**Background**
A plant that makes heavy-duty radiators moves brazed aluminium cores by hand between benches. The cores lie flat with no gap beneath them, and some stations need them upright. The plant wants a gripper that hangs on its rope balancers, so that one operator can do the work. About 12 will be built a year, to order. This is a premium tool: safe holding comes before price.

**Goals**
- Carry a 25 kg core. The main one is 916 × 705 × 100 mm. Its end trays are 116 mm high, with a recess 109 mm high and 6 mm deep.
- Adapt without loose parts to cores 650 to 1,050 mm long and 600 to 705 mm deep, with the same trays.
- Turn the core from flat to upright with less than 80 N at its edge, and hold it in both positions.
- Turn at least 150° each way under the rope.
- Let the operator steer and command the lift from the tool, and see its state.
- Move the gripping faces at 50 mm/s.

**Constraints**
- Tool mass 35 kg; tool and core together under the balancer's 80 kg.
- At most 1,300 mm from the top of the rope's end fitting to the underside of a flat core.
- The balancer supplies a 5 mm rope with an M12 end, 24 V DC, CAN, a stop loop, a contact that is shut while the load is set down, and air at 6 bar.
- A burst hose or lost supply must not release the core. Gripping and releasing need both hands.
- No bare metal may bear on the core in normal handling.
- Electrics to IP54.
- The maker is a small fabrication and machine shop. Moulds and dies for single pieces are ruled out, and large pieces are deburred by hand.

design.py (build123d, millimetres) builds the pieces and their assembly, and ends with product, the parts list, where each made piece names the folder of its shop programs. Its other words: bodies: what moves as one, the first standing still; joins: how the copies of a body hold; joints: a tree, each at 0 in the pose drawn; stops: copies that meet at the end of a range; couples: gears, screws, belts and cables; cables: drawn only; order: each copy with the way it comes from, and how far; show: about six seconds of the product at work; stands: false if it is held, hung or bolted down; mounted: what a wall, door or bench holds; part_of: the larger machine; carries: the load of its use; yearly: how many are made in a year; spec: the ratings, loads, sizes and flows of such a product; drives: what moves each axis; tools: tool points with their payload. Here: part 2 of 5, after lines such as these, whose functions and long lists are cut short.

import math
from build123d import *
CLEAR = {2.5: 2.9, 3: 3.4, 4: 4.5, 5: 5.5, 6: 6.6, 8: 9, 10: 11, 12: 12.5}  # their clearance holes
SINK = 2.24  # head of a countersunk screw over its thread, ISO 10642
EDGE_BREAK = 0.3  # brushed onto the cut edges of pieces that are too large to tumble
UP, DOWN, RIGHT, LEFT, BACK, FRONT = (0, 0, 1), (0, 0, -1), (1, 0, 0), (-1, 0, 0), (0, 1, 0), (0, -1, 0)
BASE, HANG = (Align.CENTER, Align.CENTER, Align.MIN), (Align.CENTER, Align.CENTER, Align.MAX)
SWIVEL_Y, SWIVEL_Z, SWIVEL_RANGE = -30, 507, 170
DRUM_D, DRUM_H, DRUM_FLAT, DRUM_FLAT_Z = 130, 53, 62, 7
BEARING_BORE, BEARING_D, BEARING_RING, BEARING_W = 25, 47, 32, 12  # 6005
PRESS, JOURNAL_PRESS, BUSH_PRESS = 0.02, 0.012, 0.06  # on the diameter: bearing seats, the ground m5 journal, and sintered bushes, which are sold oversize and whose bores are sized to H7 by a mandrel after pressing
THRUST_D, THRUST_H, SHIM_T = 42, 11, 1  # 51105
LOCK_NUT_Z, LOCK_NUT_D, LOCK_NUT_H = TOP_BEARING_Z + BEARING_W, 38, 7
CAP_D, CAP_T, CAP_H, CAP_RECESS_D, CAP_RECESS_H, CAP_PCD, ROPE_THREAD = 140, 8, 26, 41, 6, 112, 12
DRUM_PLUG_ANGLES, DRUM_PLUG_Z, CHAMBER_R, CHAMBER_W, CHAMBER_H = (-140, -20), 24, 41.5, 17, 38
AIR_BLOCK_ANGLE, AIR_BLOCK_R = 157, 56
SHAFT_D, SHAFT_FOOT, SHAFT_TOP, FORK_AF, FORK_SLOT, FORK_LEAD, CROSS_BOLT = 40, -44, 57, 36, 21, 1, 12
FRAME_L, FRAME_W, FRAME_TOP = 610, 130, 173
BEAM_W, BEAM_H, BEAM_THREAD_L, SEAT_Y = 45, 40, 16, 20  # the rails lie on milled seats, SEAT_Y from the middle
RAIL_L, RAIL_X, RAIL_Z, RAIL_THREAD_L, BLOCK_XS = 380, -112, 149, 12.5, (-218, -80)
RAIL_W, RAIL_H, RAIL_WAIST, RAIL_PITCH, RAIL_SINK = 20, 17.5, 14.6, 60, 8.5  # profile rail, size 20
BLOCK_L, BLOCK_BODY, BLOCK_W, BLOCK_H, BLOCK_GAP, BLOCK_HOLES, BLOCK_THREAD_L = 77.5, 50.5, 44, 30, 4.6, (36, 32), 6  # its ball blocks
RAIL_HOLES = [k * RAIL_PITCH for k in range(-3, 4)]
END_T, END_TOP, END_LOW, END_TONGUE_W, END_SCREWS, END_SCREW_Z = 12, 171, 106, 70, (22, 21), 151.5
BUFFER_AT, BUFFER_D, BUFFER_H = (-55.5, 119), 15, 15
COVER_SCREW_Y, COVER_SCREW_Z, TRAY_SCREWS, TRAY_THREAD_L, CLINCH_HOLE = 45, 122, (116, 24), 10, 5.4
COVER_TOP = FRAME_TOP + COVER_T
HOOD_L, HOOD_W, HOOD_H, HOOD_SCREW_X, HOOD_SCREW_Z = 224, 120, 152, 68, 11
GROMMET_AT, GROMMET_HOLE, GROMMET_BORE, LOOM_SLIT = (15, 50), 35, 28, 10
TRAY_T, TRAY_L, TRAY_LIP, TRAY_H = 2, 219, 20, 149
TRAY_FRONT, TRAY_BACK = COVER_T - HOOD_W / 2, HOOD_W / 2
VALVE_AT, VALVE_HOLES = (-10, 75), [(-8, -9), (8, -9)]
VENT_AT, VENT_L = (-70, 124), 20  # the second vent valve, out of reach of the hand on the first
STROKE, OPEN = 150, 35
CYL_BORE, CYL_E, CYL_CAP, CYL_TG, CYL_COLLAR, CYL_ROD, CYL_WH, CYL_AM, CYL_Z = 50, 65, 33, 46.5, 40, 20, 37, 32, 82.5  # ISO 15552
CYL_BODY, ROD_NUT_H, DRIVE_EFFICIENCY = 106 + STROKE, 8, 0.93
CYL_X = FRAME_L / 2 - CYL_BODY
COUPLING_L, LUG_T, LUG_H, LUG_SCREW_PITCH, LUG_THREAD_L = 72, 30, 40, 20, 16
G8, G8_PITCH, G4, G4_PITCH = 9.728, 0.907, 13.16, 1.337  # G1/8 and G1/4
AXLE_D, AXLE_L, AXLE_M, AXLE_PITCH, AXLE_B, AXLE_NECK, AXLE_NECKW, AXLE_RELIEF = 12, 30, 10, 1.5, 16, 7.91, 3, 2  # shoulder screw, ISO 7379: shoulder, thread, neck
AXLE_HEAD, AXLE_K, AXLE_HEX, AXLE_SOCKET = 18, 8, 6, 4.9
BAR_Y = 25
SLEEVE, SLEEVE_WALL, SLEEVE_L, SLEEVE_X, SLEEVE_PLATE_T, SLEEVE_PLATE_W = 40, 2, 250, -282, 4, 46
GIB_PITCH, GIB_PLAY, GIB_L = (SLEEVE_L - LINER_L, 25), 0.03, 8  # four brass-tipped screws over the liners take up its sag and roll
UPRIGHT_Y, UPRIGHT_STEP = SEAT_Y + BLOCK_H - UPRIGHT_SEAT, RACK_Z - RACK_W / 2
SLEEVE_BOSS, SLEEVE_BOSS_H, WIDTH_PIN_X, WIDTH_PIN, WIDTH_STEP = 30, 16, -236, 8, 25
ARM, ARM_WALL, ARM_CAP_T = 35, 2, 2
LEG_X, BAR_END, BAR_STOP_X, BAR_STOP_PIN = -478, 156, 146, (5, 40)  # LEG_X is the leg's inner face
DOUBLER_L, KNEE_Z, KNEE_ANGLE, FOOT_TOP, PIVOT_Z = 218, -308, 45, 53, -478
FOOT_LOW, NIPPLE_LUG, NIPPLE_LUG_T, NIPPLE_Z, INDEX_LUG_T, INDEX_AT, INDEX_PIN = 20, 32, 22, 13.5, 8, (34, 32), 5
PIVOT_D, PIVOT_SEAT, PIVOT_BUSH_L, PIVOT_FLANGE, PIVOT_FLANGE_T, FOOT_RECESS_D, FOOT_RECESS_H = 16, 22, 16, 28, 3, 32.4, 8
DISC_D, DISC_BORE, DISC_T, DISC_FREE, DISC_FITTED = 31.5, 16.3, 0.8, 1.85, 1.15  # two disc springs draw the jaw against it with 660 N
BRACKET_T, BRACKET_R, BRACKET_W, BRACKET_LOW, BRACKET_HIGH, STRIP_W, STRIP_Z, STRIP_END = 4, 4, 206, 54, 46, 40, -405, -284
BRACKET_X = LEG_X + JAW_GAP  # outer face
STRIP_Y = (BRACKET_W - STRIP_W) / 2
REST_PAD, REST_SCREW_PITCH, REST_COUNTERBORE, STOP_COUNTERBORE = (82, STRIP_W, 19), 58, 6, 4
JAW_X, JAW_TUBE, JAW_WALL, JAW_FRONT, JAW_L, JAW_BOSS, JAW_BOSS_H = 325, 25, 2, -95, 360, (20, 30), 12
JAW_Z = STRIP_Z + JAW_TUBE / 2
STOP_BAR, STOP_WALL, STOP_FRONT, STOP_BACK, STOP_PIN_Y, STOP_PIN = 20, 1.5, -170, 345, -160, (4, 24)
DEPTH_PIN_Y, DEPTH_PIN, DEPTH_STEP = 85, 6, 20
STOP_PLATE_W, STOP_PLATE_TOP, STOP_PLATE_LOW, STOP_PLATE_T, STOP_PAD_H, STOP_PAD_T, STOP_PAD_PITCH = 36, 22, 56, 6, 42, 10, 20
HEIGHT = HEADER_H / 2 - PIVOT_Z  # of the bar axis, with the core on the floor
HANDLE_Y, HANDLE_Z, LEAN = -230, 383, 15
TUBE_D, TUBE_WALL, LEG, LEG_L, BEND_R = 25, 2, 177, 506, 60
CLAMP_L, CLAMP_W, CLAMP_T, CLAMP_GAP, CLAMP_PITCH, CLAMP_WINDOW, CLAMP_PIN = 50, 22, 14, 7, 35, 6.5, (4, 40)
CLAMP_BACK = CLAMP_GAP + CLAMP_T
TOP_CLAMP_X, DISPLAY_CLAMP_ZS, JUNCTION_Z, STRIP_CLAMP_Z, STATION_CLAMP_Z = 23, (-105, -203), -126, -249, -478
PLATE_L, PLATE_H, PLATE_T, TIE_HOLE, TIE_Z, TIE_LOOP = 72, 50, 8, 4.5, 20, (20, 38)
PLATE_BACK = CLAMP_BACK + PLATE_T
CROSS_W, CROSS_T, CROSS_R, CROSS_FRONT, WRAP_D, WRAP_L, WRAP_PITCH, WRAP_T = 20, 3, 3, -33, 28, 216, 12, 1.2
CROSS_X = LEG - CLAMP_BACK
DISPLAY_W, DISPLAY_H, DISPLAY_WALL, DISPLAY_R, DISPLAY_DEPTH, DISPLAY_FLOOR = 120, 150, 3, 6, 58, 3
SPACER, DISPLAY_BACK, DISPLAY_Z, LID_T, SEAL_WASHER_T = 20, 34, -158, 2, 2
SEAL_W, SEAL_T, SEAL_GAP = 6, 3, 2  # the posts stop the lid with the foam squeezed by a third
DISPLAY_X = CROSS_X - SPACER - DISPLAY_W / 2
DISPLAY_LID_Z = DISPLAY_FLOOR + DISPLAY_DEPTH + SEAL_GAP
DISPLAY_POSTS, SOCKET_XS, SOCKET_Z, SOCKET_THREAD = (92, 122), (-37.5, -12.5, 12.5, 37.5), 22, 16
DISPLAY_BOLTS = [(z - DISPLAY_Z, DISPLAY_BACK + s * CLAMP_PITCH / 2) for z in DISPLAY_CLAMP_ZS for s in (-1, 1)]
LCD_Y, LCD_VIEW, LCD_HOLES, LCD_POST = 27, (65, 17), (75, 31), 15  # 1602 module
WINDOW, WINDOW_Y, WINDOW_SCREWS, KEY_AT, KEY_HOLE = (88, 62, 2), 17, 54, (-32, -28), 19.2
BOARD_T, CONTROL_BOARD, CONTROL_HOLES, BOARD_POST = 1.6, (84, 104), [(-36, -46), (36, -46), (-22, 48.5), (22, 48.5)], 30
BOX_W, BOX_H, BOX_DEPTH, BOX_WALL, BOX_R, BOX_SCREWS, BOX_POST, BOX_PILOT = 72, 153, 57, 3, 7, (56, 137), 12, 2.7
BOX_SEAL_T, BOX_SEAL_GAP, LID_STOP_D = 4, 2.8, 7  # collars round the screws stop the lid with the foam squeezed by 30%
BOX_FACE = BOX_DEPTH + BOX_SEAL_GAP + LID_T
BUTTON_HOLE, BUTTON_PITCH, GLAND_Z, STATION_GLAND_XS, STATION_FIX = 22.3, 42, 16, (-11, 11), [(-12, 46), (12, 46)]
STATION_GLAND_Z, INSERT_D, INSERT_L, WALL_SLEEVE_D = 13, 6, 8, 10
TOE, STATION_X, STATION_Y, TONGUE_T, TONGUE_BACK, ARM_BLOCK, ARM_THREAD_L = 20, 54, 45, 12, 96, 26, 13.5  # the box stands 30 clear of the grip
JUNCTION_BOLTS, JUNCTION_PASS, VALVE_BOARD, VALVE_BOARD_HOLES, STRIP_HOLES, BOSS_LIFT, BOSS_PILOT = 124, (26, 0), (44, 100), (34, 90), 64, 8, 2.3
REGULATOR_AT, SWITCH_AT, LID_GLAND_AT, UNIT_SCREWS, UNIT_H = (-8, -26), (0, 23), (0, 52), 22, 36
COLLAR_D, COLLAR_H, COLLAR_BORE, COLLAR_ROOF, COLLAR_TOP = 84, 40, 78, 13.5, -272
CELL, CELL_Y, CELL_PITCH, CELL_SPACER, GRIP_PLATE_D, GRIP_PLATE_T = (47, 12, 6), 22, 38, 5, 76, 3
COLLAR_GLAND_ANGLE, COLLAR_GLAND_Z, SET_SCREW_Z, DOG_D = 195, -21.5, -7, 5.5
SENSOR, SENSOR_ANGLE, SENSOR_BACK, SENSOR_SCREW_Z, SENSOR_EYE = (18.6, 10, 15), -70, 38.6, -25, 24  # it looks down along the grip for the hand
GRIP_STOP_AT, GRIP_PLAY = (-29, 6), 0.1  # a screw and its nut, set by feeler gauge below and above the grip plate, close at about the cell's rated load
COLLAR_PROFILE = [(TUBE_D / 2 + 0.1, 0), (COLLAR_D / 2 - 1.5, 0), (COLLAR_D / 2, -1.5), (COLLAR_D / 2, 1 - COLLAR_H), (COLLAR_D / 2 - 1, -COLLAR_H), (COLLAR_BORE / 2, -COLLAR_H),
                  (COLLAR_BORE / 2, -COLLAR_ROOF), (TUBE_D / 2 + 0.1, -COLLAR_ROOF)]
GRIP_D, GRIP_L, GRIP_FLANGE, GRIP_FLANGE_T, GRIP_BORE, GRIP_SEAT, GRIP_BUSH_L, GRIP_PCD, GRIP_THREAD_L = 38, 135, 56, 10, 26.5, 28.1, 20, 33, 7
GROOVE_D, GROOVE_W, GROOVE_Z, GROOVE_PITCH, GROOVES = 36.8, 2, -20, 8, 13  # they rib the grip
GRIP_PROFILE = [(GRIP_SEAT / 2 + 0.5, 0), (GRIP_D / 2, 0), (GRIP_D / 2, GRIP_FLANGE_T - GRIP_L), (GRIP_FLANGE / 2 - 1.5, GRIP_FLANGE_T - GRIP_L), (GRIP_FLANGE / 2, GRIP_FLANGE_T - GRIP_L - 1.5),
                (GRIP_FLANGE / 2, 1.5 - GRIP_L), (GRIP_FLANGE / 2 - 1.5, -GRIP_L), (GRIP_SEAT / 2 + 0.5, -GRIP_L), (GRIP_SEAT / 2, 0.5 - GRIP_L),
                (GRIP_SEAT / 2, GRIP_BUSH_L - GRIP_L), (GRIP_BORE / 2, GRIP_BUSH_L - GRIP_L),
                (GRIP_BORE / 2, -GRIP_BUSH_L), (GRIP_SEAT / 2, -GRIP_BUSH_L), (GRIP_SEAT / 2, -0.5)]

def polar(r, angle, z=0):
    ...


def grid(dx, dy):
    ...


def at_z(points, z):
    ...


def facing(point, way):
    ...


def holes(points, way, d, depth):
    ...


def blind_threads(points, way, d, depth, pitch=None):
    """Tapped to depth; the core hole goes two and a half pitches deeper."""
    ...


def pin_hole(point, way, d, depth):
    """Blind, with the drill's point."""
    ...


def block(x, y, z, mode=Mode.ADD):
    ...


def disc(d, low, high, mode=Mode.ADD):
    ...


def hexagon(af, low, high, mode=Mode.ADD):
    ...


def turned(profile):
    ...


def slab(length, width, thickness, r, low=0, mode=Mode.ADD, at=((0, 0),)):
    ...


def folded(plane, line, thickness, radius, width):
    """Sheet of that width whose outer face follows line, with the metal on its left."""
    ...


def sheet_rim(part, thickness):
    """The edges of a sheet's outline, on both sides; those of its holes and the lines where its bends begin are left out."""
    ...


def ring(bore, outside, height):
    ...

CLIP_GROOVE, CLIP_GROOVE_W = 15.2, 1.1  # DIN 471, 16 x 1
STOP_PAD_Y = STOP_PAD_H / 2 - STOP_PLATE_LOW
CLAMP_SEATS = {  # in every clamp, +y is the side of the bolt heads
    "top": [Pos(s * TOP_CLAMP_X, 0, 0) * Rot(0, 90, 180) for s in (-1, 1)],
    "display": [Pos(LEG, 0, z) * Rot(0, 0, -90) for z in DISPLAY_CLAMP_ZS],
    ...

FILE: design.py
CLAMP_PIN_AT = [Plane(seat * facing((0, TUBE_D / 2, 0), FRONT)) for seats in CLAMP_SEATS.values() for seat in seats]
DOG_HOLE_AT = (LEG, TUBE_D / 2, COLLAR_TOP + SET_SCREW_Z)


def make_handlebar():
    with BuildPart() as bar:
        with BuildLine(Plane.XZ) as path:
            FilletPolyline((-LEG, -LEG_L), (-LEG, 0), (LEG, 0), (LEG, -LEG_L), radius=BEND_R)
        with BuildSketch(Plane((-LEG, 0, -LEG_L))):
            Circle(TUBE_D / 2)
            Circle(TUBE_D / 2 - TUBE_WALL, mode=Mode.SUBTRACT)
        sweep(path=path.line)
        holes([DOG_HOLE_AT], FRONT, DOG_D + 0.05, 2 * TUBE_WALL)  # it locates the grip
        for pin in CLAMP_PIN_AT:  # a pin sets each clamp's height and angle, and holds its halves until they are bolted
            holes([pin.origin], pin.z_dir, CLAMP_PIN[0], TUBE_D)
    return bar.part


CLAMP_BOLTS = [(s * CLAMP_PITCH / 2, CLAMP_BACK, 0) for s in (-1, 1)]


def clamp_block(back=CLAMP_BACK):
    """The tube is the z axis; the block lies toward +y."""
    block((-CLAMP_L / 2, CLAMP_L / 2), (CLAMP_GAP, back), (-CLAMP_W / 2, CLAMP_W / 2))


def make_clamp_half():
    with BuildPart() as half:
        clamp_block()
        fillet(half.edges().filter_by(Axis.Z).group_by(Axis.Y)[-1], 2)
        disc(TUBE_D, -CLAMP_W, CLAMP_W, Mode.SUBTRACT)
        holes(CLAMP_BOLTS, FRONT, CLEAR[6], CLAMP_T)
        holes([(0, CLAMP_BACK, 0)], FRONT, CLAMP_PIN[0], CLAMP_T)
        for side in (-1, 1):  # sight holes
            holes([(side * CLAMP_L / 2, CLAMP_BACK - CLAMP_T / 2, 0)], (-side, 0, 0), CLAMP_WINDOW, (CLAMP_L - CLAMP_PITCH) / 2)
    return half.part


def station_screws(hand):
    return [(hand * STATION_X + x, STATION_Y + BOX_FACE - z) for x, z in STATION_FIX]


def station_arm(hand):
    """A clamp half with a tongue toward hand x x, on which the button station stands."""
    tongue = [(0, CLAMP_GAP), (CLAMP_L / 2, CLAMP_GAP), (STATION_X + 22, CLAMP_BACK), (STATION_X + 22, TONGUE_BACK), (40, TONGUE_BACK), (0, ARM_BLOCK)]
    with BuildPart() as arm:
        with BuildSketch(Plane.XY.offset(-CLAMP_W / 2)) as outline:
            Polygon(*[(hand * x, y) for x, y in tongue][::hand], align=None)
            fillet([c for c in outline.vertices() if abs(c.X) > CLAMP_L / 2], 10)
        extrude(amount=TONGUE_T)
        clamp_block(ARM_BLOCK)
        fillet([e for e in arm.edges().filter_by(Axis.Z) if abs(e.center().X) < 0.01 and abs(e.center().Y - ARM_BLOCK) < 0.01], 6)
        disc(TUBE_D, -CLAMP_W, CLAMP_W, Mode.SUBTRACT)
        blind_threads([(x, CLAMP_GAP, 0) for x, _, _ in CLAMP_BOLTS], BACK, 6, ARM_THREAD_L)
        pin_hole((0, 0, 0), BACK, CLAMP_PIN[0], CLAMP_BACK)
        holes(at_z(station_screws(hand), -CLAMP_W / 2), UP, CLEAR[5], TONGUE_T)
    return arm.part


def make_left_station_arm():
    return station_arm(1)


def make_right_station_arm():
    return station_arm(-1)


def cross_strip_blank():
    with BuildPart() as strip:
        folded(Plane.XY, [(-CROSS_X, CLAMP_L / 2 + 2), (-CROSS_X, CROSS_FRONT), (CROSS_X, CROSS_FRONT), (CROSS_X, CLAMP_L / 2 + 2)], CROSS_T, CROSS_R, CROSS_W)
        for side in (-1, 1):
            holes([(side * CROSS_X, x, 0) for x, _, _ in CLAMP_BOLTS], (-side, 0, 0), CLEAR[6], CROSS_T)
    return strip.part


def make_cross_strip():
    with BuildPart() as strip:
        add(cross_strip_blank())
        chamfer(sheet_rim(strip, CROSS_T), EDGE_BREAK)
    return strip.part


def make_box_spacer():
    with BuildPart() as spacer:
        Box(CLAMP_L, SPACER, SPACER)
        holes([(x, SPACER / 2, 0) for x, _, _ in CLAMP_BOLTS], FRONT, 6, SPACER)  # the clamp's bolts enter from one side and the box's screws from the other
    return spacer.part


# ---------------------------------------------------------------- boxes: z from the back toward the lid, y up

LCD_SCREW_AT = [(x, y + LCD_Y) for x, y in grid(*LCD_HOLES)]
WINDOW_SCREW_AT = [(0, WINDOW_Y + s * WINDOW_SCREWS / 2) for s in (-1, 1)]
BUTTON_AT = [(0, k * BUTTON_PITCH) for k in (1, 0, -1)]
UNIT_SCREW_AT = [(x + s * UNIT_SCREWS / 2, y) for x, y in (REGULATOR_AT, SWITCH_AT) for s in (-1, 1)]


def make_display_frame():
    with BuildPart() as frame:
        slab(DISPLAY_W, DISPLAY_H, DISPLAY_DEPTH, DISPLAY_R, DISPLAY_FLOOR)
        slab(DISPLAY_W - 2 * DISPLAY_WALL, DISPLAY_H - 2 * DISPLAY_WALL, DISPLAY_DEPTH, DISPLAY_R - DISPLAY_WALL, DISPLAY_FLOOR, Mode.SUBTRACT)
        holes([(x, DISPLAY_H / 2, SOCKET_Z) for x in SOCKET_XS], FRONT, SOCKET_THREAD + 0.25, DISPLAY_WALL)
        holes([(DISPLAY_W / 2, y, z) for y, z in DISPLAY_BOLTS], LEFT, CLEAR[6], DISPLAY_WALL)
    return frame.part


def make_display_floor():
    with BuildPart() as floor:
        slab(DISPLAY_W, DISPLAY_H, DISPLAY_FLOOR, DISPLAY_R)
        holes(at_z(grid(*DISPLAY_POSTS), 0), UP, CLEAR[4], DISPLAY_FLOOR)
        holes(at_z(CONTROL_HOLES, 0), UP, CLEAR[3], DISPLAY_FLOOR)
    return floor.part


def make_display_gasket():
    with BuildPart() as gasket:
        slab(DISPLAY_W, DISPLAY_H, SEAL_T, DISPLAY_R)
        slab(DISPLAY_W - 2 * SEAL_W, DISPLAY_H - 2 * SEAL_W, SEAL_T, 2, mode=Mode.SUBTRACT)
    return gasket.part


def make_display_lid():
    with BuildPart() as lid:
        slab(DISPLAY_W, DISPLAY_H, LID_T, DISPLAY_R)
        with BuildSketch():
            with Locations((0, LCD_Y)):
                RectangleRounded(*LCD_VIEW, 1)
        extrude(amount=LID_T, mode=Mode.SUBTRACT)
        holes(at_z(grid(*DISPLAY_POSTS), 0), UP, CLEAR[4], LID_T)
        holes(at_z(WINDOW_SCREW_AT, 0), UP, CLEAR[3], LID_T)
        holes([(*KEY_AT, 0)], UP, KEY_HOLE, LID_T)
    return lid.part


def make_window():
    with BuildPart() as window:
        slab(*WINDOW, 2)
        holes([(x, y - WINDOW_Y, 0) for x, y in WINDOW_SCREW_AT], UP, CLEAR[3], WINDOW[2])
    return window.part


def board(size, screw_holes):
    with BuildPart() as part:
        slab(*size, BOARD_T, 2)
        for points, d in screw_holes:
            holes(at_z(points, 0), UP, d, BOARD_T)
    return part.part


def make_control_board():
    return board(CONTROL_BOARD, [(CONTROL_HOLES, 3.2), (LCD_SCREW_AT, 2.2)])


def make_valve_board():
    return board(VALVE_BOARD, [(grid(*VALVE_BOARD_HOLES), 3.2)])


def box_shell():
    with BuildPart() as shell:
        slab(BOX_W, BOX_H, BOX_DEPTH, BOX_R)
        fillet(shell.edges().group_by(Axis.Z)[0], 4)
        slab(BOX_W - 2 * BOX_WALL, BOX_H - 2 * BOX_WALL, BOX_DEPTH - 2 * BOX_WALL, BOX_R - BOX_WALL, BOX_WALL, Mode.SUBTRACT)
        slab(BOX_W - 2 * SEAL_W, BOX_H - 2 * SEAL_W, BOX_DEPTH, 2, BOX_WALL, Mode.SUBTRACT)  # a rim backs the gasket's whole width
        with BuildSketch(Plane.XY.offset(BOX_WALL)):
            with GridLocations(BOX_SCREWS[0] + 2, BOX_SCREWS[1] + 2, 2, 2):
                RectangleRounded(BOX_POST, BOX_POST, 4)
        extrude(amount=BOX_DEPTH - BOX_WALL)
        with Locations(*at_z(grid(*BOX_SCREWS), BOX_DEPTH)):
            Cylinder(LID_STOP_D / 2, BOX_SEAL_GAP, align=BASE)
        holes(at_z(grid(*BOX_SCREWS), BOX_DEPTH + BOX_SEAL_GAP), DOWN, BOX_PILOT, 17)
    return shell.part


def make_station_box():
    with BuildPart() as box:
        add(box_shell())
        holes([(x, BOX_H / 2, STATION_GLAND_Z) for x in STATION_GLAND_XS], FRONT, 12.4, BOX_WALL)
        rib_z = STATION_FIX[0][1]
        block((BOX_WALL - BOX_W / 2, BOX_W / 2 - BOX_WALL), (BOX_WALL - BOX_H / 2, INSERT_L + 3 - BOX_H / 2), (rib_z - INSERT_D, rib_z + INSERT_D))  # it leads a blow on the stop button into the side walls
        holes([(x, -BOX_H / 2, z) for x, z in STATION_FIX], BACK, INSERT_D, INSERT_L + 1)
    return box.part


TERMINAL_AT = [(-6, s * STRIP_HOLES / 2) for s in (-1, 1)]


def make_junction_box():
    with BuildPart() as box:
        add(box_shell())
        bosses = grid(*VALVE_BOARD_HOLES) + TERMINAL_AT
        with Locations(*at_z(bosses, BOX_WALL)):
            Cylinder(3.5, BOSS_LIFT, align=BASE)
        holes(at_z(bosses, BOX_WALL + BOSS_LIFT), DOWN, BOSS_PILOT, BOSS_LIFT + 1.5)
        for side in (-1, 1):
            holes([(0, side * BOX_H / 2, GLAND_Z)], (0, -side, 0), 16.4, BOX_WALL)
            holes([(0, side * JUNCTION_BOLTS / 2, 0)], UP, CLEAR[5], BOX_WALL)
        holes([(*JUNCTION_PASS, 0)], UP, 12, BOX_WALL)
        holes([(-BOX_W / 2, 0, CLAMP_PITCH / 2)], RIGHT, WALL_SLEEVE_D + 0.2, BOX_WALL)
    return box.part


def make_box_gasket():
    with BuildPart() as gasket:
        with BuildSketch():
            RectangleRounded(BOX_W, BOX_H, BOX_R)
            RectangleRounded(BOX_W - 2 * SEAL_W, BOX_H - 2 * SEAL_W, 2, mode=Mode.SUBTRACT)
            with GridLocations(*BOX_SCREWS, 2, 2):
                Circle(LID_STOP_D / 2 + 3)
                Circle(LID_STOP_D / 2 + 0.1, mode=Mode.SUBTRACT)
        extrude(amount=BOX_SEAL_T)
    return gasket.part


def box_lid(*openings):
    with BuildPart() as lid:
        slab(BOX_W - 4, BOX_H - 4, LID_T, BOX_R - 2)
        for points, d in ((grid(*BOX_SCREWS), 4), *openings):
            holes(at_z(points, 0), UP, d, LID_T)
    return lid.part


def make_station_lid():
    return box_lid((BUTTON_AT, BUTTON_HOLE))


def make_blank_lid():
    return box_lid()


def make_air_lid():
    return box_lid((UNIT_SCREW_AT, CLEAR[4]), ([LID_GLAND_AT], 16.4))


# ---------------------------------------------------------------- sensing grip

CELL_FIXED, CELL_LIVE = (CELL_PITCH / 2, CELL_Y), (-CELL_PITCH / 2, CELL_Y)
GRIP_SCREW_AT = [polar(GRIP_PCD / 2, a)[:2] for a in (-90, 30, 150)]
SENSOR_SCREW_AT = polar(COLLAR_D / 2, SENSOR_ANGLE, SENSOR_SCREW_Z)


def make_grip_collar():
    with BuildPart() as collar:
        turned(COLLAR_PROFILE)
        holes([(*CELL_FIXED, 0)], DOWN, CLEAR[4], COLLAR_ROOF)
        holes([(*GRIP_STOP_AT, 0)], DOWN, 4, COLLAR_ROOF)
        holes([(0, COLLAR_D / 2, SET_SCREW_Z)], FRONT, 8, COLLAR_D / 2)
        holes([SENSOR_SCREW_AT], polar(-1, SENSOR_ANGLE), CLEAR[3], 6)
        holes([polar(COLLAR_D / 2, COLLAR_GLAND_ANGLE, COLLAR_GLAND_Z)], polar(-1, COLLAR_GLAND_ANGLE), 12, 6)
    return collar.part


def make_grip_sleeve():
    with BuildPart() as sleeve:
        turned(GRIP_PROFILE)
        with Locations(*[(0, 0, GROOVE_Z - k * GROOVE_PITCH) for k in range(GROOVES)]):
            add(ring(GROOVE_D, GRIP_FLANGE, GROOVE_W), mode=Mode.SUBTRACT)
        blind_threads(at_z(GRIP_SCREW_AT, 0), DOWN, 3, GRIP_THREAD_L)
    return sleeve.part


def make_grip_plate():
    with BuildPart() as plate:
        disc(GRIP_PLATE_D, 0, GRIP_PLATE_T)
        holes([(0, 0, 0)], UP, TUBE_D + 1, GRIP_PLATE_T)
        holes(at_z(GRIP_SCREW_AT, 0), UP, CLEAR[3], GRIP_PLATE_T)
        holes([(*CELL_LIVE, 0)], UP, CLEAR[4], GRIP_PLATE_T)
        holes([(*GRIP_STOP_AT, 0)], UP, 5, GRIP_PLATE_T)
        holes([polar(SENSOR_EYE, SENSOR_ANGLE)], UP, 6, GRIP_PLATE_T)
    return plate.part


# ---------------------------------------------------------------- bought parts

CAP_HEADS = {5: (8.5, 4), 6: (10, 5), 8: (13, 6)}  # ISO 4762: head, key
SUNK_KEYS = {6: 4, 8: 5, 12: 8}  # ISO 10642
BUTTON_HEADS = {3: (5.7, 1.65, 2), 4: (7.6, 2.2, 2.5), 5: (9.5, 2.75, 3), 6: (10.5, 3.3, 4), 8: (14, 4.4, 5)}  # ISO 7380: head, height, key
PAN_HEADS = {2: (4, 1.6), 2.9: (5.5, 2.2), 3: (5.6, 2.4), 3.5: (6.6, 2.6), 4: (8, 3.1)}
LOCK_NUTS = {3: (5.5, 2.4, 4), 4: (7, 3.2, 5), 5: (8, 4.7, 6.2), 6: (10, 5.2, 7), 12: (18, 10.8, 14.4)}  # ISO 10511: across flats, height of the hexagon and of all
THIN_NUTS = {10: (16, 5), 12: (18, 6), 16: (24, ROD_NUT_H)}  # ISO 4035: across flats, height


def make_cap_screw(d, length):
    head, key = CAP_HEADS[d]
    with BuildPart() as screw:
        turned([(0, -length), (d / 2 - 0.5, -length), (d / 2, 0.5 - length), (d / 2, 0), (head / 2, 0), (head / 2, 0.9 * d), (head / 2 - 0.1 * d, d), (0, d)])
        hexagon(key, 0.45 * d, d, Mode.SUBTRACT)
    return screw.part


def make_button_screw(d, length):
    head, height, key = BUTTON_HEADS[d]
    with BuildPart() as screw:
        turned([(0, -length), (d / 2 - 0.4, -length), (d / 2, 0.4 - length), (d / 2, 0), (head / 2, 0), (head / 2, 0.15 * height), (0.41 * head, 0.65 * height), (0.62 * key, height), (0, height)])
        hexagon(key, 0.4 * height, height, Mode.SUBTRACT)
    return screw.part


def make_sunk_screw(d, length):
    with BuildPart() as screw:
        turned([(0, -length), (0.4 * d, -length), (d / 2, 0.1 * d - length), (d / 2, (1 - SINK) * d / 2), (SINK * d / 2, 0), (0, 0)])
        hexagon(SUNK_KEYS[d], -0.4 * d, 0, Mode.SUBTRACT)
    return screw.part


def make_pan_screw(d, length):
    head, height = PAN_HEADS[d]
    with BuildPart() as screw:
        turned([(0, -length), (d / 2 - 0.4, -length), (d / 2, 0.4 - length), (d / 2, 0), (head / 2, 0), (head / 2, 0.45 * height), (0.3 * head, height), (0, height)])
        with Locations((0, 0, height)), PolarLocations(0, 2, angular_range=180):
            Box(0.55 * head, 0.13 * head, height, mode=Mode.SUBTRACT)
    return screw.part


def make_set_screw(d, length):
    with BuildPart() as screw:
        turned([(0, -length), (DOG_D / 2, -length), (DOG_D / 2, d / 2 - length), (d / 2, d / 2 - length), (d / 2, 0), (0, 0)])
        hexagon(d / 2, -d / 2, 0, Mode.SUBTRACT)
    return screw.part


def make_grub_screw(d, length):
    with BuildPart() as screw:
        turned([(0, -length), (0.4 * d, -length), (d / 2, 0.1 * d - length), (d / 2, 0), (0, 0)])
        hexagon(d / 2, -0.6 * d, 0, Mode.SUBTRACT)
    return screw.part


GIB_TIP_L = 1.4


def make_gib_screw():
    with BuildPart() as screw:
        disc(2.9, 0, GIB_TIP_L)
        disc(6, GIB_TIP_L, GIB_L)
        hexagon(3, GIB_L - 3.5, GIB_L, Mode.SUBTRACT)
    return screw.part


def make_nut(d, af=None, height=None):
    af, height = (af, height) if af else THIN_NUTS[d]
    with BuildPart() as nut:
        hexagon(af, 0, height)
        disc(d, 0, height, Mode.SUBTRACT)
    return nut.part


def make_cross_bolt():
    with BuildPart() as bolt:
        hexagon(18, 0, 7.5)
        disc(CROSS_BOLT, -65, 0)
    return bolt.part


def make_lock_nut(d):
    af, flats, height = LOCK_NUTS[d]
    with BuildPart() as nut:
        hexagon(af, 0, flats)
        turned([(0, flats), (0.47 * af, flats), (0.4 * af, height), (0, height)])
        disc(d, 0, height, Mode.SUBTRACT)
    return nut.part


def make_clinch_nut():
    with BuildPart() as nut:
        disc(7.9, 0, 2)
        disc(CLINCH_HOLE, -0.9, 0)
        disc(4, -0.9, 2, Mode.SUBTRACT)
    return nut.part


def make_insert():
    with BuildPart() as insert:
        disc(INSERT_D, -INSERT_L, 0)
        disc(5, -INSERT_L, 0, Mode.SUBTRACT)
    return insert.part


def make_dowel(d, length):
    with BuildPart() as pin:
        disc(d, 0, length)
        chamfer(pin.edges().filter_by(GeomType.CIRCLE), 0.5)
    return pin.part


def make_spring_pin(d, length):
    """As driven in, its slot closed."""
    with BuildPart() as pin:
        add(make_dowel(d + 0.06, length))
        disc(0.6 * d, 0, length, Mode.SUBTRACT)
    return pin.part


def make_thrust_race():
    """The housing washer with the ring of balls on it."""
    with BuildPart() as race:
        disc(THRUST_D, 0, 3.3)
        disc(BEARING_BORE + 1, 0, 3.3, Mode.SUBTRACT)
        with Locations((0, 0, 5.1)), PolarLocations(16.75, 14):
            Sphere(2.6)
    return race.part


def make_shaft_nut():
    with BuildPart() as nut:
        turned([(BEARING_BORE / 2, 0), (15.5, 0), (LOCK_NUT_D / 2, 1.8), (LOCK_NUT_D / 2, LOCK_NUT_H), (BEARING_BORE / 2, LOCK_NUT_H)])
        with PolarLocations(LOCK_NUT_D / 2, 4):
            Box(4, 5, 2 * LOCK_NUT_H, mode=Mode.SUBTRACT)
    return nut.part


def make_rope_terminal():
    with BuildPart() as terminal:
        disc(ROPE_THREAD, -18, 0)
        hexagon(17, 0, 6)
        turned([(2.6, 6), (4.5, 6), (4.5, 26), (3.4, 30), (2.6, 30)])
    return terminal.part


def make_air_block():
    with BuildPart() as elbow:
        disc(6, -7, 0)
        block((-11, 11), (-8, 8), (0, 17))
        with Locations(Location((0, 0, 10), (0, 90, 0))):
            Cylinder(5.5, 46)
            Cylinder(3.1, 46, mode=Mode.SUBTRACT)
    return elbow.part


GLANDS = {12: (15, 20, 7.2, 8), 16: (20, 23, 10, 8)}  # across flats, height, bore, thread length


def make_gland(thread):
    af, height, bore, stub = GLANDS[thread]
    with BuildPart() as gland:
        disc(thread, -stub, 0)
        hexagon(af, 0, 0.22 * height)
        turned([(0, 0), (0.42 * af, 0), (0.42 * af, 0.3 * height), (af / 2, 0.3 * height), (af / 2, 0.75 * height), (0.44 * af, 0.92 * height), (bore / 2 + 0.8, height), (0, height)])
        hexagon(af + 0.2, 0.32 * height, 0.65 * height)
        disc(bore, -stub, height, Mode.SUBTRACT)
    return gland.part


ELBOW_GLAND_H, SPOUT_L = 19, 14


def make_elbow_gland():
    af, height, bore, stub = GLANDS[16]
    with BuildPart() as gland:
        disc(16, -stub, 0)
        hexagon(af, 0, 0.22 * height)
        turned([(0, 0), (af / 2, 0), (af / 2, ELBOW_GLAND_H), (af / 2 - 3, ELBOW_GLAND_H + 6.5), (0, ELBOW_GLAND_H + 6.5)])
        with Locations(facing((0, 0, ELBOW_GLAND_H), RIGHT)):
            Cylinder(6, SPOUT_L, align=BASE)
        holes([(SPOUT_L, 0, ELBOW_GLAND_H)], LEFT, bore - 1, SPOUT_L)
        disc(bore, -stub, ELBOW_GLAND_H + 2, Mode.SUBTRACT)
    return gland.part


SOCKET_H, HOOD, HOOD_TALL, ANGLED_TALL, ANGLED_L = 6, 24, 19, 22, 36


def make_socket():
    with BuildPart() as socket:
        disc(SOCKET_THREAD, -8, 0)
        slab(HOOD, HOOD, SOCKET_H, 3)
        slab(17.06, 17.06, 8, 2, SOCKET_H)
        disc(10, -8, SOCKET_H, Mode.SUBTRACT)
    return socket.part


def make_straight_plug():
    with BuildPart() as plug:
        slab(HOOD, HOOD, HOOD_TALL, 3)
        slab(17, 17, 8, 2, mode=Mode.SUBTRACT)
        disc(16, 8, HOOD_TALL, Mode.SUBTRACT)
    return plug.part


def make_angled_plug():
    with BuildPart() as plug:
        with BuildSketch(Plane.XZ):
            Polygon((-ANGLED_L / 2, 0), (ANGLED_L / 2, 0), (ANGLED_L / 2, ANGLED_TALL), (-2, ANGLED_TALL), (-ANGLED_L / 2, 9), align=None)
        extrude(amount=16, both=True)
        fillet(plug.edges().filter_by(Axis.Y).group_by(Axis.Z)[-1], 3)
        slab(17, 17, 8, 2, mode=Mode.SUBTRACT)
        holes([(ANGLED_L / 2, 0, 14)], LEFT, 12, 16)
    return plug.part


def make_plug_latch():
    """The lever that lies under an angled hood, with its thumb piece."""
    with BuildPart() as latch:
        with BuildSketch(Plane.YZ):
            Polygon((16, 0), (27, 0), (29, 17), (24, 17), (22, 12), (16, 12), align=None)
        extrude(amount=HOOD / 2, both=True)
        fillet(latch.edges().filter_by(Axis.X).group_by(Axis.Y)[-1], 2)
    return latch.part


def rail_section(length, play=0, mode=Mode.ADD):
    w, waist, h = RAIL_W / 2 + play, RAIL_WAIST / 2 + play, RAIL_H + play
    flank = [(w, 0), (w, 8), (waist, 10), (waist, 12), (w, 14), (w, h - 1), (w - 1, h)]
    with BuildSketch(Plane.YZ) as section:
        Polygon(*flank, *[(-y, z) for y, z in flank[::-1]], align=None)
    extrude(section.sketch, length / 2, both=True, mode=mode)


def make_rail():
    with BuildPart() as rail:
        rail_section(RAIL_L)
        for d, depth in ((6, RAIL_H), (9.5, RAIL_SINK)):
            holes([(x, 0, RAIL_H) for x in RAIL_HOLES], DOWN, d, depth)
    return rail.part


def make_rail_block():
    with BuildPart() as carriage:
        block((-BLOCK_BODY / 2, BLOCK_BODY / 2), (-BLOCK_W / 2, BLOCK_W / 2), (BLOCK_GAP, BLOCK_H))
        block((-BLOCK_L / 2, BLOCK_L / 2), (0.5 - BLOCK_W / 2, BLOCK_W / 2 - 0.5), (BLOCK_GAP, BLOCK_H - 1))  # end caps with their seals
        rail_section(BLOCK_L, 0.05, Mode.SUBTRACT)
        holes(at_z(grid(*BLOCK_HOLES), BLOCK_H), DOWN, 5, BLOCK_THREAD_L)
    return carriage.part


def make_buffer():
    with BuildPart() as buffer:
        turned([(0, -6), (2, -6), (2, 0), (BUFFER_D / 2, 0), (BUFFER_D / 2, BUFFER_H - 1), (BUFFER_D / 2 - 1, BUFFER_H), (0, BUFFER_H)])
    return buffer.part


PORT_ZS = (-CYL_CAP / 2, CYL_CAP / 2 - CYL_BODY)


def make_cylinder():
    with BuildPart() as body:
        for low in (-CYL_CAP, -CYL_BODY):
            slab(CYL_E, CYL_E, CYL_CAP, 6.5, low)
        with BuildSketch(Plane.XY.offset(-CYL_CAP)):
            RectangleRounded(CYL_E - 3, CYL_E - 3, 8)
            with PolarLocations(CYL_E / 2 - 1.5, 4):
                Rectangle(6, 5, mode=Mode.SUBTRACT)  # T-slots for the switches
            with PolarLocations(CYL_E / 2 - 3.75, 4):
                Rectangle(1.5, 6.4, mode=Mode.SUBTRACT)
        extrude(amount=2 * CYL_CAP - CYL_BODY)
        disc(CYL_COLLAR, -CYL_BODY - 4, 27)
        disc(CYL_BORE, CYL_CAP - CYL_BODY, -CYL_CAP, Mode.SUBTRACT)
        disc(CYL_ROD + 0.2, -CYL_CAP, 27, Mode.SUBTRACT)
        holes(at_z(grid(CYL_TG, CYL_TG), 0), DOWN, 8, 16)
        holes(at_z(grid(CYL_TG, CYL_TG), -CYL_BODY), UP, 8, 16)
        holes([(0, CYL_E / 2, z) for z in PORT_ZS], FRONT, G4, 10)
        holes([(0, CYL_E / 2, z) for z in PORT_ZS], FRONT, 5, 16)
        holes([(0, CYL_BORE / 2 - 6, PORT_ZS[0])], DOWN, 5, PORT_ZS[0] - PORT_ZS[1])
    return body.part

def make_piston_rod():
    low = CYL_CAP - CYL_BODY + 0.1
    with BuildPart() as rod:
        disc(CYL_BORE - 0.2, low, -CYL_CAP - STROKE - 0.1)
        disc(CYL_ROD, low, CYL_WH)
        disc(16, CYL_WH, CYL_WH + CYL_AM)
    return rod.part


def make_coupling():
    with BuildPart() as coupling:
        hexagon(24, 0, 28)
        turned([(0, 28), (17, 28), (20, 31), (20, 61), (17, 64), (0, 64)])
        hexagon(24, 64, COUPLING_L)
        disc(16, COUPLING_L, COUPLING_L + 22)
        disc(16, 0, CYL_AM + 2, Mode.SUBTRACT)
    return coupling.part


REED_SCREW_AT = (0, 5, -9)  # its tip bears on the slot's floor


def make_reed_switch():
    with BuildPart() as switch:
        for width, height in ((5, 5), (6.4, 1.5)):
            block((-width / 2, width / 2), (0, height), (-13, 13))
        holes([REED_SCREW_AT], FRONT, 2.5, 5)
    return switch.part


def make_axle_screw():
    down = (Align.CENTER, Align.CENTER, Align.MAX)
    with BuildPart() as screw:
        with Locations((0, 0, AXLE_L + AXLE_K)):
            Cylinder(AXLE_HEAD / 2, AXLE_K, align=down)
        chamfer(screw.edges().group_by(Axis.Z)[-1], 0.04 * AXLE_HEAD)
        with BuildSketch(Plane.XY.offset(AXLE_L + AXLE_K)):
            RegularPolygon(AXLE_HEX / 2, 6, major_radius=False)
        extrude(amount=-AXLE_SOCKET, mode=Mode.SUBTRACT)
        with Locations((0, 0, AXLE_L)):
            Cylinder(0.47 * AXLE_D, AXLE_RELIEF, align=down)
        with Locations((0, 0, AXLE_L - AXLE_RELIEF)):
            Cylinder(AXLE_D / 2, AXLE_L - AXLE_RELIEF, align=down)  # the ground shoulder
        chamfer(screw.edges().group_by(Axis.Z)[0], 0.03 * AXLE_D)
        Cylinder(AXLE_NECK / 2, AXLE_NECKW, align=down)
        with Locations((0, 0, -AXLE_NECKW)):
            Cylinder(AXLE_M / 2, AXLE_B - AXLE_NECKW, align=down)  # the thread, at its major diameter
        chamfer(screw.edges().group_by(Axis.Z)[0], 0.6 * AXLE_PITCH)
    return screw.part


FITTING_H, ELBOW_H, ELBOW_L = 18, 15, 20


def make_fitting(thread, af, elbow=False):
    with BuildPart() as fitting:
        disc(thread, -6, 0)
        hexagon(af, 0, 6)
        disc(11.5, 6, ELBOW_H + 6 if elbow else FITTING_H)
        if elbow:
            with Locations(facing((0, 0, ELBOW_H), RIGHT)):
                Cylinder(5.5, ELBOW_L, align=BASE)
            holes([(ELBOW_L, 0, ELBOW_H)], LEFT, 6.1, ELBOW_L)
        else:
            disc(6.1, 4, FITTING_H, Mode.SUBTRACT)
        disc(4, -6, ELBOW_H, Mode.SUBTRACT)
    return fitting.part


def make_throttle():
    with BuildPart() as throttle:
        disc(G8, -6, 0)
        hexagon(12, 0, 6)
        turned([(0, 6), (5, 6), (4, 17), (2, 17), (2, 23), (0, 23)])
    return throttle.part


VALVE, VALVE_OUTLETS, VALVE_EXHAUSTS, COIL_L = (80, 27, 18), (-9.5, 9.5), (-16, 16), 46


def make_valve():
    with BuildPart() as valve:
        Box(*VALVE, align=BASE)
        holes(at_z(VALVE_HOLES, 0), UP, 3.3, VALVE[2])
        holes([(x, VALVE[1] / 2, VALVE[2] / 2) for x in VALVE_OUTLETS], FRONT, G8, 8)
        holes([(x, -VALVE[1] / 2, VALVE[2] / 2) for x in (0, *VALVE_EXHAUSTS)], BACK, G8, 8)
        for inlet, outlet in ((0, VALVE_OUTLETS[1]), (VALVE_EXHAUSTS[0], VALVE_OUTLETS[0])):
            start, end = Vector(inlet, -7, VALVE[2] / 2), Vector(outlet, 7, VALVE[2] / 2)
            holes([start], end - start, 4, (end - start).length)
    return valve.part


def make_valve_coil():
    with BuildPart() as coil:
        block((0, COIL_L), (-13, 13), (-8.7, 8.7))
        block((16, 34), (-9, 9), (8.7, 22))  # its plug
        holes([(25, -9, 16)], BACK, 4.4, 8)
    return coil.part


CHECK_XS, CHECK_W, CHECK_T, CHECK_PORTS = (-14, 46), 34, 18, (11, 0, -11)  # ports: clamp line, release line, and on to the cap side
CHECK_VENT = (5.5, 14.5)  # y and z of the vent's outlet
GRIP_SWITCH, GRIP_SWITCH_X, GRIP_SWITCH_HOLES = (30, 28, 12), 30, [(-9, -6), (-9, 6)]


def make_check_valve():
    """A banjo block; the z axis is that of the cylinder's rod-side port."""
    end, middle = CHECK_XS[1], CHECK_T / 2
    with BuildPart() as valve:
        block(CHECK_XS, (-CHECK_W / 2, CHECK_W / 2), (0, CHECK_T))
        with Locations(facing((end - 8, -CHECK_W / 2, middle), FRONT)):  # the vent button, in its guard
            Cylinder(6, 7, align=BASE)
        holes([(end - 8, -CHECK_W / 2 - 7, middle)], BACK, 7, 2)
        disc(G4 + 0.1, 0, CHECK_T, Mode.SUBTRACT)
        disc(G4 + 6, middle - 4, middle + 4, Mode.SUBTRACT)
        holes([(end, y, middle) for y in CHECK_PORTS], LEFT, 6.1, 14)
        holes([(end, *CHECK_VENT)], LEFT, 4.1, 10)
        start = Vector(end - 12, CHECK_PORTS[0], middle)
        holes([start], (-start.X, -start.Y, 0), 3.5, math.hypot(start.X, start.Y))
        holes([(end - 12, CHECK_PORTS[1], middle)], FRONT, 3.5, CHECK_PORTS[1] - CHECK_PORTS[2])
        holes([(GRIP_SWITCH_X + x, y, CHECK_T) for x, y in GRIP_SWITCH_HOLES], DOWN, 3, 5)
    return valve.part


def make_vent_valve():
    """Drawn shut; its neck and button stand out behind the tray."""
    with BuildPart() as valve:
        slab(16, 16, VENT_L, 2)
        disc(12, -8, 0)
        disc(8, -12, -8)
        holes([(0, 0, VENT_L)], DOWN, 4.1, 10)
        holes([(0, -8, 5)], BACK, 3, 5)  # exhaust
    return valve.part


def make_banjo_bolt():
    with BuildPart() as bolt:
        disc(G4, -CHECK_T - 8, 0)
        hexagon(17, 0, 6)
        disc(6, -CHECK_T - 8, 2 - CHECK_T / 2, Mode.SUBTRACT)
        holes([(-G4, 0, -CHECK_T / 2)], RIGHT, 4, 2 * G4)
    return bolt.part


def make_grip_switch():
    with BuildPart() as switch:
        Box(*GRIP_SWITCH, align=BASE)
        holes(at_z(GRIP_SWITCH_HOLES, 0), UP, 3.3, GRIP_SWITCH[2])
        holes([(GRIP_SWITCH[0] / 2, 0, GRIP_SWITCH[2] / 2)], LEFT, 3.2, 6)
    return switch.part


def air_unit(length, width):
    block((-length / 2, length / 2), (-width / 2, width / 2), (0, UNIT_H))
    holes([(s * UNIT_SCREWS / 2, 0, 0) for s in (-1, 1)], UP, 4, 9)


def make_regulator():
    with BuildPart() as regulator:
        air_unit(36, 32)
        with Locations(facing((18, 0, UNIT_H / 2), RIGHT)):
            Cylinder(16, 20, align=BASE)
            with Locations((0, 0, 20)):
                Cone(16, 9, 10, align=BASE)
        holes([(0, -16, UNIT_H / 2)], BACK, 6.1, 14)
        holes([(0, 0, UNIT_H)], DOWN, 6.1, 12)
        holes([(0, 16, UNIT_H / 2)], FRONT, 4.1, 10)
        holes([(0, 16, UNIT_H / 2)], FRONT, 3, 32)
        holes([(0, 0, UNIT_H)], DOWN, 3, UNIT_H / 2)
    return regulator.part


def make_pressure_switch():
    with BuildPart() as switch:
        air_unit(34, 30)
        block((17, 31), (-14, 14), (4, UNIT_H - 4))
        holes([(31, 0, UNIT_H / 2)], LEFT, 16, 14)
        holes([(REGULATOR_AT[0], -15, UNIT_H / 2)], BACK, 4.1, 10)
    return switch.part


def make_grommet(hole, bore, sheet):
    with BuildPart() as grommet:
        inner, seat, lip = bore / 2, hole / 2, hole / 2 + 3
        turned([(inner, -sheet - 2), (lip, -sheet - 2), (lip, -sheet), (seat, -sheet), (seat, 0), (lip, 0), (lip, 2), (inner, 2)])
    return grommet.part


def make_cable_tie():
    """Its lower run lies on the x axis."""
    (width, height), strap = TIE_LOOP, 1.2
    with BuildPart() as tie:
        with BuildSketch():
            with Locations((0, (height - strap) / 2)):
                RectangleRounded(width, height, 5)
                RectangleRounded(width - 2 * strap, height - 2 * strap, 5 - strap, mode=Mode.SUBTRACT)
        extrude(amount=1.8, both=True)
        block((width / 2 - strap, width / 2 + 3.4), (height - 14, height - 7.6), (-3.1, 3.1))
    return tie.part


PLUNGERS = {INDEX_PIN: (10, 17, 13, 6, 26), DEPTH_PIN: (12, 20, 14, 7, 31), WIDTH_PIN: (16, 26, 19, 8, 37)}  # by pin: thread, its length, across flats, top of the hexagon and of the knob


def make_plunger_body(pin):
    thread, length, af, height, _ = PLUNGERS[pin]
    with BuildPart() as body:
        disc(thread, -length, 0)
        hexagon(af, 0, height)
        disc(pin + 0.06, -length, height, Mode.SUBTRACT)
    return body.part


def make_plunger_pin(pin):
    """It stands out by its own diameter; the smallest has a slim handle, the others a mushroom knob."""
    _, length, af, height, end = PLUNGERS[pin]
    r, tip, knob = pin / 2 - 0.02, -length - pin, af / 2 + 5.5
    top = [(7, height), (7, end - 1), (6, end), (0, end)] if pin == INDEX_PIN else [(af / 2, height), (af / 2, end - 9), (knob, end - 7), (knob, end - 2), (knob - 3, end), (0, end)]
    with BuildPart() as plunger:
        turned([(0, tip), (r - 0.5, tip), (r, tip + 0.5), (r, height), *top])
    return plunger.part


def make_square_plug(size, wall, depth):
    with BuildPart() as plug:
        slab(size, size, 3, wall + 1)
        chamfer(plug.faces().sort_by(Axis.Z)[-1].edges(), 1.5)  # it leads the bar into its guide
        slab(size - 2 * wall + 0.08, size - 2 * wall + 0.08, depth, 1.04, -depth)
        slab(size - 2 * wall - 3, size - 2 * wall - 3, depth, 1, -depth, Mode.SUBTRACT)
    return plug.part


def make_round_plug():
    with BuildPart() as plug:
        r = TUBE_D / 2
        turned([(0, 0), (r - 4, 0), (r - 4, -12), (r - TUBE_WALL - 0.5, -12), (r - TUBE_WALL + 0.045, -11), (r - TUBE_WALL + 0.045, 0), (r, 0), (r, 4.5), (r - 1.5, 6), (0, 6)])
    return plug.part


def make_blanking_plug():
    with BuildPart() as plug:
        turned([(0, -BOX_WALL - 2), (8, -BOX_WALL - 2), (9.5, -BOX_WALL), (8.2, -BOX_WALL), (8.2, 0), (10, 0), (10, 1), (9, 2), (0, 2)])
    return plug.part


def make_pivot_bush():
    with BuildPart() as bush:
        r, end = (PIVOT_SEAT + BUSH_PRESS) / 2, PIVOT_FLANGE_T - PIVOT_BUSH_L
        turned([(PIVOT_D / 2, PIVOT_FLANGE_T), (PIVOT_FLANGE / 2, PIVOT_FLANGE_T), (PIVOT_FLANGE / 2, 0), (r, 0), (r, end), (PIVOT_D / 2, end)])
    return bush.part


def make_disc_spring():
    """As fitted."""
    with BuildPart() as spring:
        turned([(DISC_D / 2, 0), (DISC_D / 2, DISC_T), (DISC_BORE / 2, DISC_FITTED), (DISC_BORE / 2, DISC_FITTED - DISC_T)])
    return spring.part


def make_circlip():
    with BuildPart() as clip:
        with BuildSketch():
            with Locations((-0.4, 0)):
                Circle(9.4)
            with Locations((9, 0)):
                RectangleRounded(4.6, 9, 1.5)
            Circle(CLIP_GROOVE / 2, mode=Mode.SUBTRACT)
            with Locations((10, 0)):
                Rectangle(8, 1.5, mode=Mode.SUBTRACT)
        extrude(amount=1)
    return clip.part


def make_grease_nipple():
    with BuildPart() as nipple:
        disc(8, -5.5, 0)
        hexagon(11, 0, 4)
        turned([(0, 4), (2.5, 4), (2.5, 6), (3.25, 7), (3.25, 8.5), (2, 10), (0, 10)])
        disc(1.6, -5.5, 10, Mode.SUBTRACT)
    return nipple.part


def make_spiral_wrap():
    r = (WRAP_D - WRAP_T) / 2
    with BuildPart() as wrap:
        with BuildLine() as path:
            Helix(WRAP_PITCH, WRAP_L, r)
        with BuildSketch(Plane.XZ):
            with Locations((r, 0)):
                Rectangle(WRAP_T, WRAP_PITCH - 1)
        sweep(path=path.line, is_frenet=True)
    return wrap.part


def make_standoff(d, af, length):
    with BuildPart() as post:
        hexagon(af, 0, length)
        holes([(0, 0, 0)], UP, d, min(10, length / 2))
        holes([(0, 0, length)], DOWN, d, min(10, length / 2))
    return post.part


def make_lcd_module():
    with BuildPart() as module:
        Box(80, 36, BOARD_T, align=HANG)
        block((-35.6, 35.6), (-12.1, 12.1), (0, 7.6))
        block((-32.2, 32.2), (-8, 8), (7, 7.6), Mode.SUBTRACT)
        holes(at_z(grid(*LCD_HOLES), 0), DOWN, 2.5, BOARD_T)
    return module.part


def make_lcd_glass():
    with BuildPart() as glass:
        block((-32.2, 32.2), (-8, 8), (7, 7.6))
    return glass.part


def make_menu_key():
    with BuildPart() as key:
        turned([(0, -20), (7, -20), (7, -14), (9.5, -14), (9.5, 0), (12, 0), (12, 2), (11, 3), (8, 3), (8, 2.5), (0, 2.5)])
    return key.part


BEZEL_D, BEZEL_H, BARREL_D, BUTTON_TRAVEL, CONTACT_W, CONTACT_Z, LAMP_L = 29.5, 11, 22, 4, 36, -40, 42


def make_button_barrel():
    with BuildPart() as barrel:
        turned([(0, -18), (BARREL_D / 2, -18), (BARREL_D / 2, 0), (BEZEL_D / 2, 0), (BEZEL_D / 2, BEZEL_H - 2), (BEZEL_D / 2 - 2, BEZEL_H), (11.3, BEZEL_H), (11.3, 1), (0, 1)])
    return barrel.part


def make_button_cap():
    with BuildPart() as cap:
        disc(22.5, 1 + BUTTON_TRAVEL, BEZEL_H + 1)
        fillet(cap.edges().sort_by(Axis.Z)[-1], 0.8)
    return cap.part


def make_stop_head():
    with BuildPart() as head:
        turned([(0, 1 + BUTTON_TRAVEL), (11.25, 1 + BUTTON_TRAVEL), (11.25, 19), (16, 21), (16, 32), (13, 35.5), (0, 37)])
    return head.part


def make_contact_block():
    """With the ring nut that clamps the barrel to the lid."""
    with BuildPart() as contacts:
        disc(28, -12, 0)
        slab(36, 30, 10, 2, -22)
        block((-CONTACT_W / 2, CONTACT_W / 2), (-15, 15), (-50, -22))
        disc(BARREL_D, -16.5, 0, Mode.SUBTRACT)
        for side in (-1, 1):
            holes([(side * CONTACT_W / 2, y, CONTACT_Z) for y in (-10, 0, 10)], (-side, 0, 0), 4, 6)
    return contacts.part


def make_lamp():
    with BuildPart() as lamp:
        turned([(0, -LAMP_L), (BARREL_D / 2, -LAMP_L), (BARREL_D / 2, 0), (14.5, 0), (14.5, 3), (13.5, 3), (13.5, 8.5), (10.5, 11.5), (0, 12)])
    return lamp.part


def make_terminal_strip():
    with BuildPart() as strip:
        block((-8.5, 8.5), (-40, 40), (0, 5))
        with GridLocations(0, 8, 1, 10):
            Box(17, 5, 14, align=BASE)
        holes([(8.5, 8 * k - 36, 5) for k in range(10)], LEFT, 3, 17)
        holes([(0, s * STRIP_HOLES / 2, 0) for s in (-1, 1)], UP, 3.1, 14)
        holes([(0, s * STRIP_HOLES / 2, 5) for s in (-1, 1)], UP, 6, 14)
    return strip.part


def make_load_cell():
    with BuildPart() as cell:
        Box(*CELL, align=BASE)
        holes([(x, -CELL[1] / 2, CELL[2] / 2) for x in (-5, 5)], BACK, 4.6, CELL[1])
        block((-5, 5), (-CELL[1], CELL[1]), (2, 4), Mode.SUBTRACT)
        holes([(s * CELL_PITCH / 2, 0, 0) for s in (-1, 1)], UP, 4, CELL[2])
    return cell.part


SENSOR_THREAD = ((SENSOR_BACK, 0, SENSOR_SCREW_Z), (SENSOR_BACK - 6, 0, SENSOR_SCREW_Z))


def make_hand_sensor():
    """Drawn from the collar's axis; it lies against the roof and the bore."""
    length, width, height = SENSOR
    with BuildPart() as sensor:
        block((SENSOR_BACK - length, SENSOR_BACK), (-width / 2, width / 2), (-COLLAR_ROOF - height, -COLLAR_ROOF))
        holes(SENSOR_THREAD[:1], LEFT, 3, 6)
        holes([(SENSOR_EYE, 0, -COLLAR_ROOF - height)], UP, 5, 0.5)
    return sensor.part


# ---------------------------------------------------------------- where each copy stands


def on(frame, points, way=UP):
    return [frame * facing(p, way) for p in points]


def each(frames, *places):
    return [f * p for f in frames for p in places]


def laid(origin, x, z):
    return Plane(origin, x_dir=x, z_dir=z).location


TOOL = Pos(0, 0, HEIGHT)
SIDES = [TOOL, TOOL * Rot(0, 0, 180)]  # the right half is the left one turned about the stem
FACE = Rot(90, 0, 0)  # z toward the operator, y up
SWIVEL = TOOL * Pos(0, SWIVEL_Y, SWIVEL_Z)
SWIVEL_CAP = SWIVEL * Pos(0, 0, DRUM_H)
DRUM_SOCKETS = [SWIVEL * laid(polar(DRUM_FLAT, a, DRUM_PLUG_Z), polar(1, a - 90), polar(1, a)) for a in DRUM_PLUG_ANGLES]
DRUM_GLANDS = each(DRUM_SOCKETS, facing((ANGLED_L / 2, 0, SOCKET_H + 14), RIGHT))
AIR_BLOCK = SWIVEL_CAP * Pos(polar(AIR_BLOCK_R, AIR_BLOCK_ANGLE, CAP_T)) * Rot(0, 0, 205)
END_PLATES = each(SIDES, laid((-FRAME_L / 2 - END_T, 0, 0), BACK, RIGHT))
RAILS = each(SIDES, Pos(RAIL_X, -SEAT_Y, RAIL_Z) * FACE)
TRAY = TOOL * Pos(0, 0, COVER_TOP)
VALVE_ON = TRAY * Pos(VALVE_AT[0], TRAY_BACK - TRAY_T, VALVE_AT[1]) * FACE
VENT_ON = TRAY * Pos(VENT_AT[0], TRAY_BACK - TRAY_T, VENT_AT[1]) * FACE
VALVE_OUTS = on(VALVE_ON, [(x, VALVE[1] / 2, VALVE[2] / 2) for x in VALVE_OUTLETS], BACK)
VALVE_IN = VALVE_ON * laid((0, -VALVE[1] / 2, VALVE[2] / 2), (-1, 0, 1), FRONT)
COILS = [VALVE_ON * Rot(0, 0, a) * Pos(VALVE[0] / 2, 0, VALVE[2] / 2) for a in (0, 180)]
GROMMET = TRAY * facing((-HOOD_L / 2, *GROMMET_AT), LEFT)
CYLINDER = TOOL * laid((CYL_X, 0, CYL_Z), DOWN, LEFT)
PORTS = [CYLINDER * laid((0, CYL_E / 2, z), way, BACK) for z, way in zip(PORT_ZS, (DOWN, UP))]  # rod side, cap side
GRIP_SWITCH_ON = PORTS[0] * Pos(GRIP_SWITCH_X, 0, CHECK_T)
REEDS = [CYLINDER * Rot(0, 0, 90) * Pos(0, CYL_E / 2 - 4.5, s * STROKE / 2 - CYL_BODY / 2) for s in (1, -1)]  # fully open, and shut on nothing
UPRIGHTS = each(SIDES, Pos(0, -UPRIGHT_Y, 0) * FACE)
SLEEVES = each(SIDES, Pos(SLEEVE_X + SLEEVE_L / 2, -BAR_Y, 0))
SLEEVE_BOSSES = each(SIDES, Pos(WIDTH_PIN_X, -BAR_Y - SLEEVE / 2, 0) * FACE)
WIDTH_PLUNGERS = each(SLEEVE_BOSSES, Pos(0, 0, SLEEVE_BOSS_H + THIN_NUTS[16][1]))
DOUBLER_X = LEG_X - 1.5 * ARM
FEET = each(SIDES, laid((LEG_X, 0, PIVOT_Z), UP, LEFT))
TILT_PLUNGERS = [f * Pos(INDEX_AT[0], hand * INDEX_AT[1], INDEX_LUG_T) for f, hand in zip(FEET, (-1, 1))]
BRACKETS = each(SIDES, Pos(BRACKET_X, 0, PIVOT_Z))
SHOES = each(BRACKETS, laid((BRACKET_T, 0, 0), BACK, RIGHT))
REST_PADS = each(SIDES, *[Pos(-JAW_X, s * STRIP_Y, STRIP_Z - BRACKET_T - REST_PAD[2]) for s in (-1, 1)])
JAWS = [TOOL * Pos(s * JAW_X, 0, JAW_Z) for s in (-1, 1)]
JAW_BOSSES = each(JAWS, Pos(0, DEPTH_PIN_Y, JAW_TUBE / 2))
DEPTH_PLUNGERS = each(JAW_BOSSES, Pos(0, 0, JAW_BOSS_H + THIN_NUTS[12][1]))
STOP_PADS = each(JAWS, laid((0, STOP_BACK - STOP_PAD_T, STOP_PAD_Y), LEFT, BACK))
HANDLE = TOOL * Pos(0, HANDLE_Y, HANDLE_Z) * Rot(-LEAN, 0, 0)
TOP_CLAMPS, DISPLAY_CLAMPS, STRIP_CLAMPS, (JUNCTION_CLAMP,), STATION_CLAMPS = (each([HANDLE], *seats) for seats in CLAMP_SEATS.values())
STATION_ARMS = each(STATION_CLAMPS, Rot(0, 0, 180))
CLAMPS = [*TOP_CLAMPS, *DISPLAY_CLAMPS, *STRIP_CLAMPS, JUNCTION_CLAMP]
TIE = HANDLE * laid((0, PLATE_BACK - PLATE_T / 2, TIE_Z), BACK, RIGHT)
BOLT_HEADS = [facing(p, BACK) for p in CLAMP_BOLTS]
DISPLAY = HANDLE * Pos(DISPLAY_X, DISPLAY_BACK, DISPLAY_Z) * FACE
DISPLAY_LID = DISPLAY * Pos(0, 0, DISPLAY_LID_Z)
CONTROL = DISPLAY * Pos(0, 0, DISPLAY_FLOOR + BOARD_POST)
LCD = CONTROL * Pos(0, LCD_Y, 2 * BOARD_T + LCD_POST)
DISPLAY_SOCKETS = [DISPLAY * laid((x, DISPLAY_H / 2, SOCKET_Z), RIGHT, BACK) for x in SOCKET_XS]
DISPLAY_GLANDS = each(DISPLAY_SOCKETS, Pos(0, 0, SOCKET_H + HOOD_TALL))
STATIONS = [f * Pos(hand * STATION_X, STATION_Y + BOX_FACE, TONGUE_T - CLAMP_W / 2 + BOX_H / 2) * FACE for f, hand in zip(STATION_ARMS, (1, -1))]
STATION_GLANDS = each(STATIONS, *[facing((x, BOX_H / 2, STATION_GLAND_Z), BACK) for x in STATION_GLAND_XS])
DEVICES = each(STATIONS, *[Pos(x, y, BOX_FACE) for x, y in BUTTON_AT])  # stop, close, release; second hand, green lamp, red lamp
FRONT_BOX = HANDLE * Pos(BOX_W / 2 - CROSS_X, 0, JUNCTION_Z) * FACE
REAR_BOX = FRONT_BOX * Rot(180, 0, 0)
BOXES = [*STATIONS, FRONT_BOX, REAR_BOX]
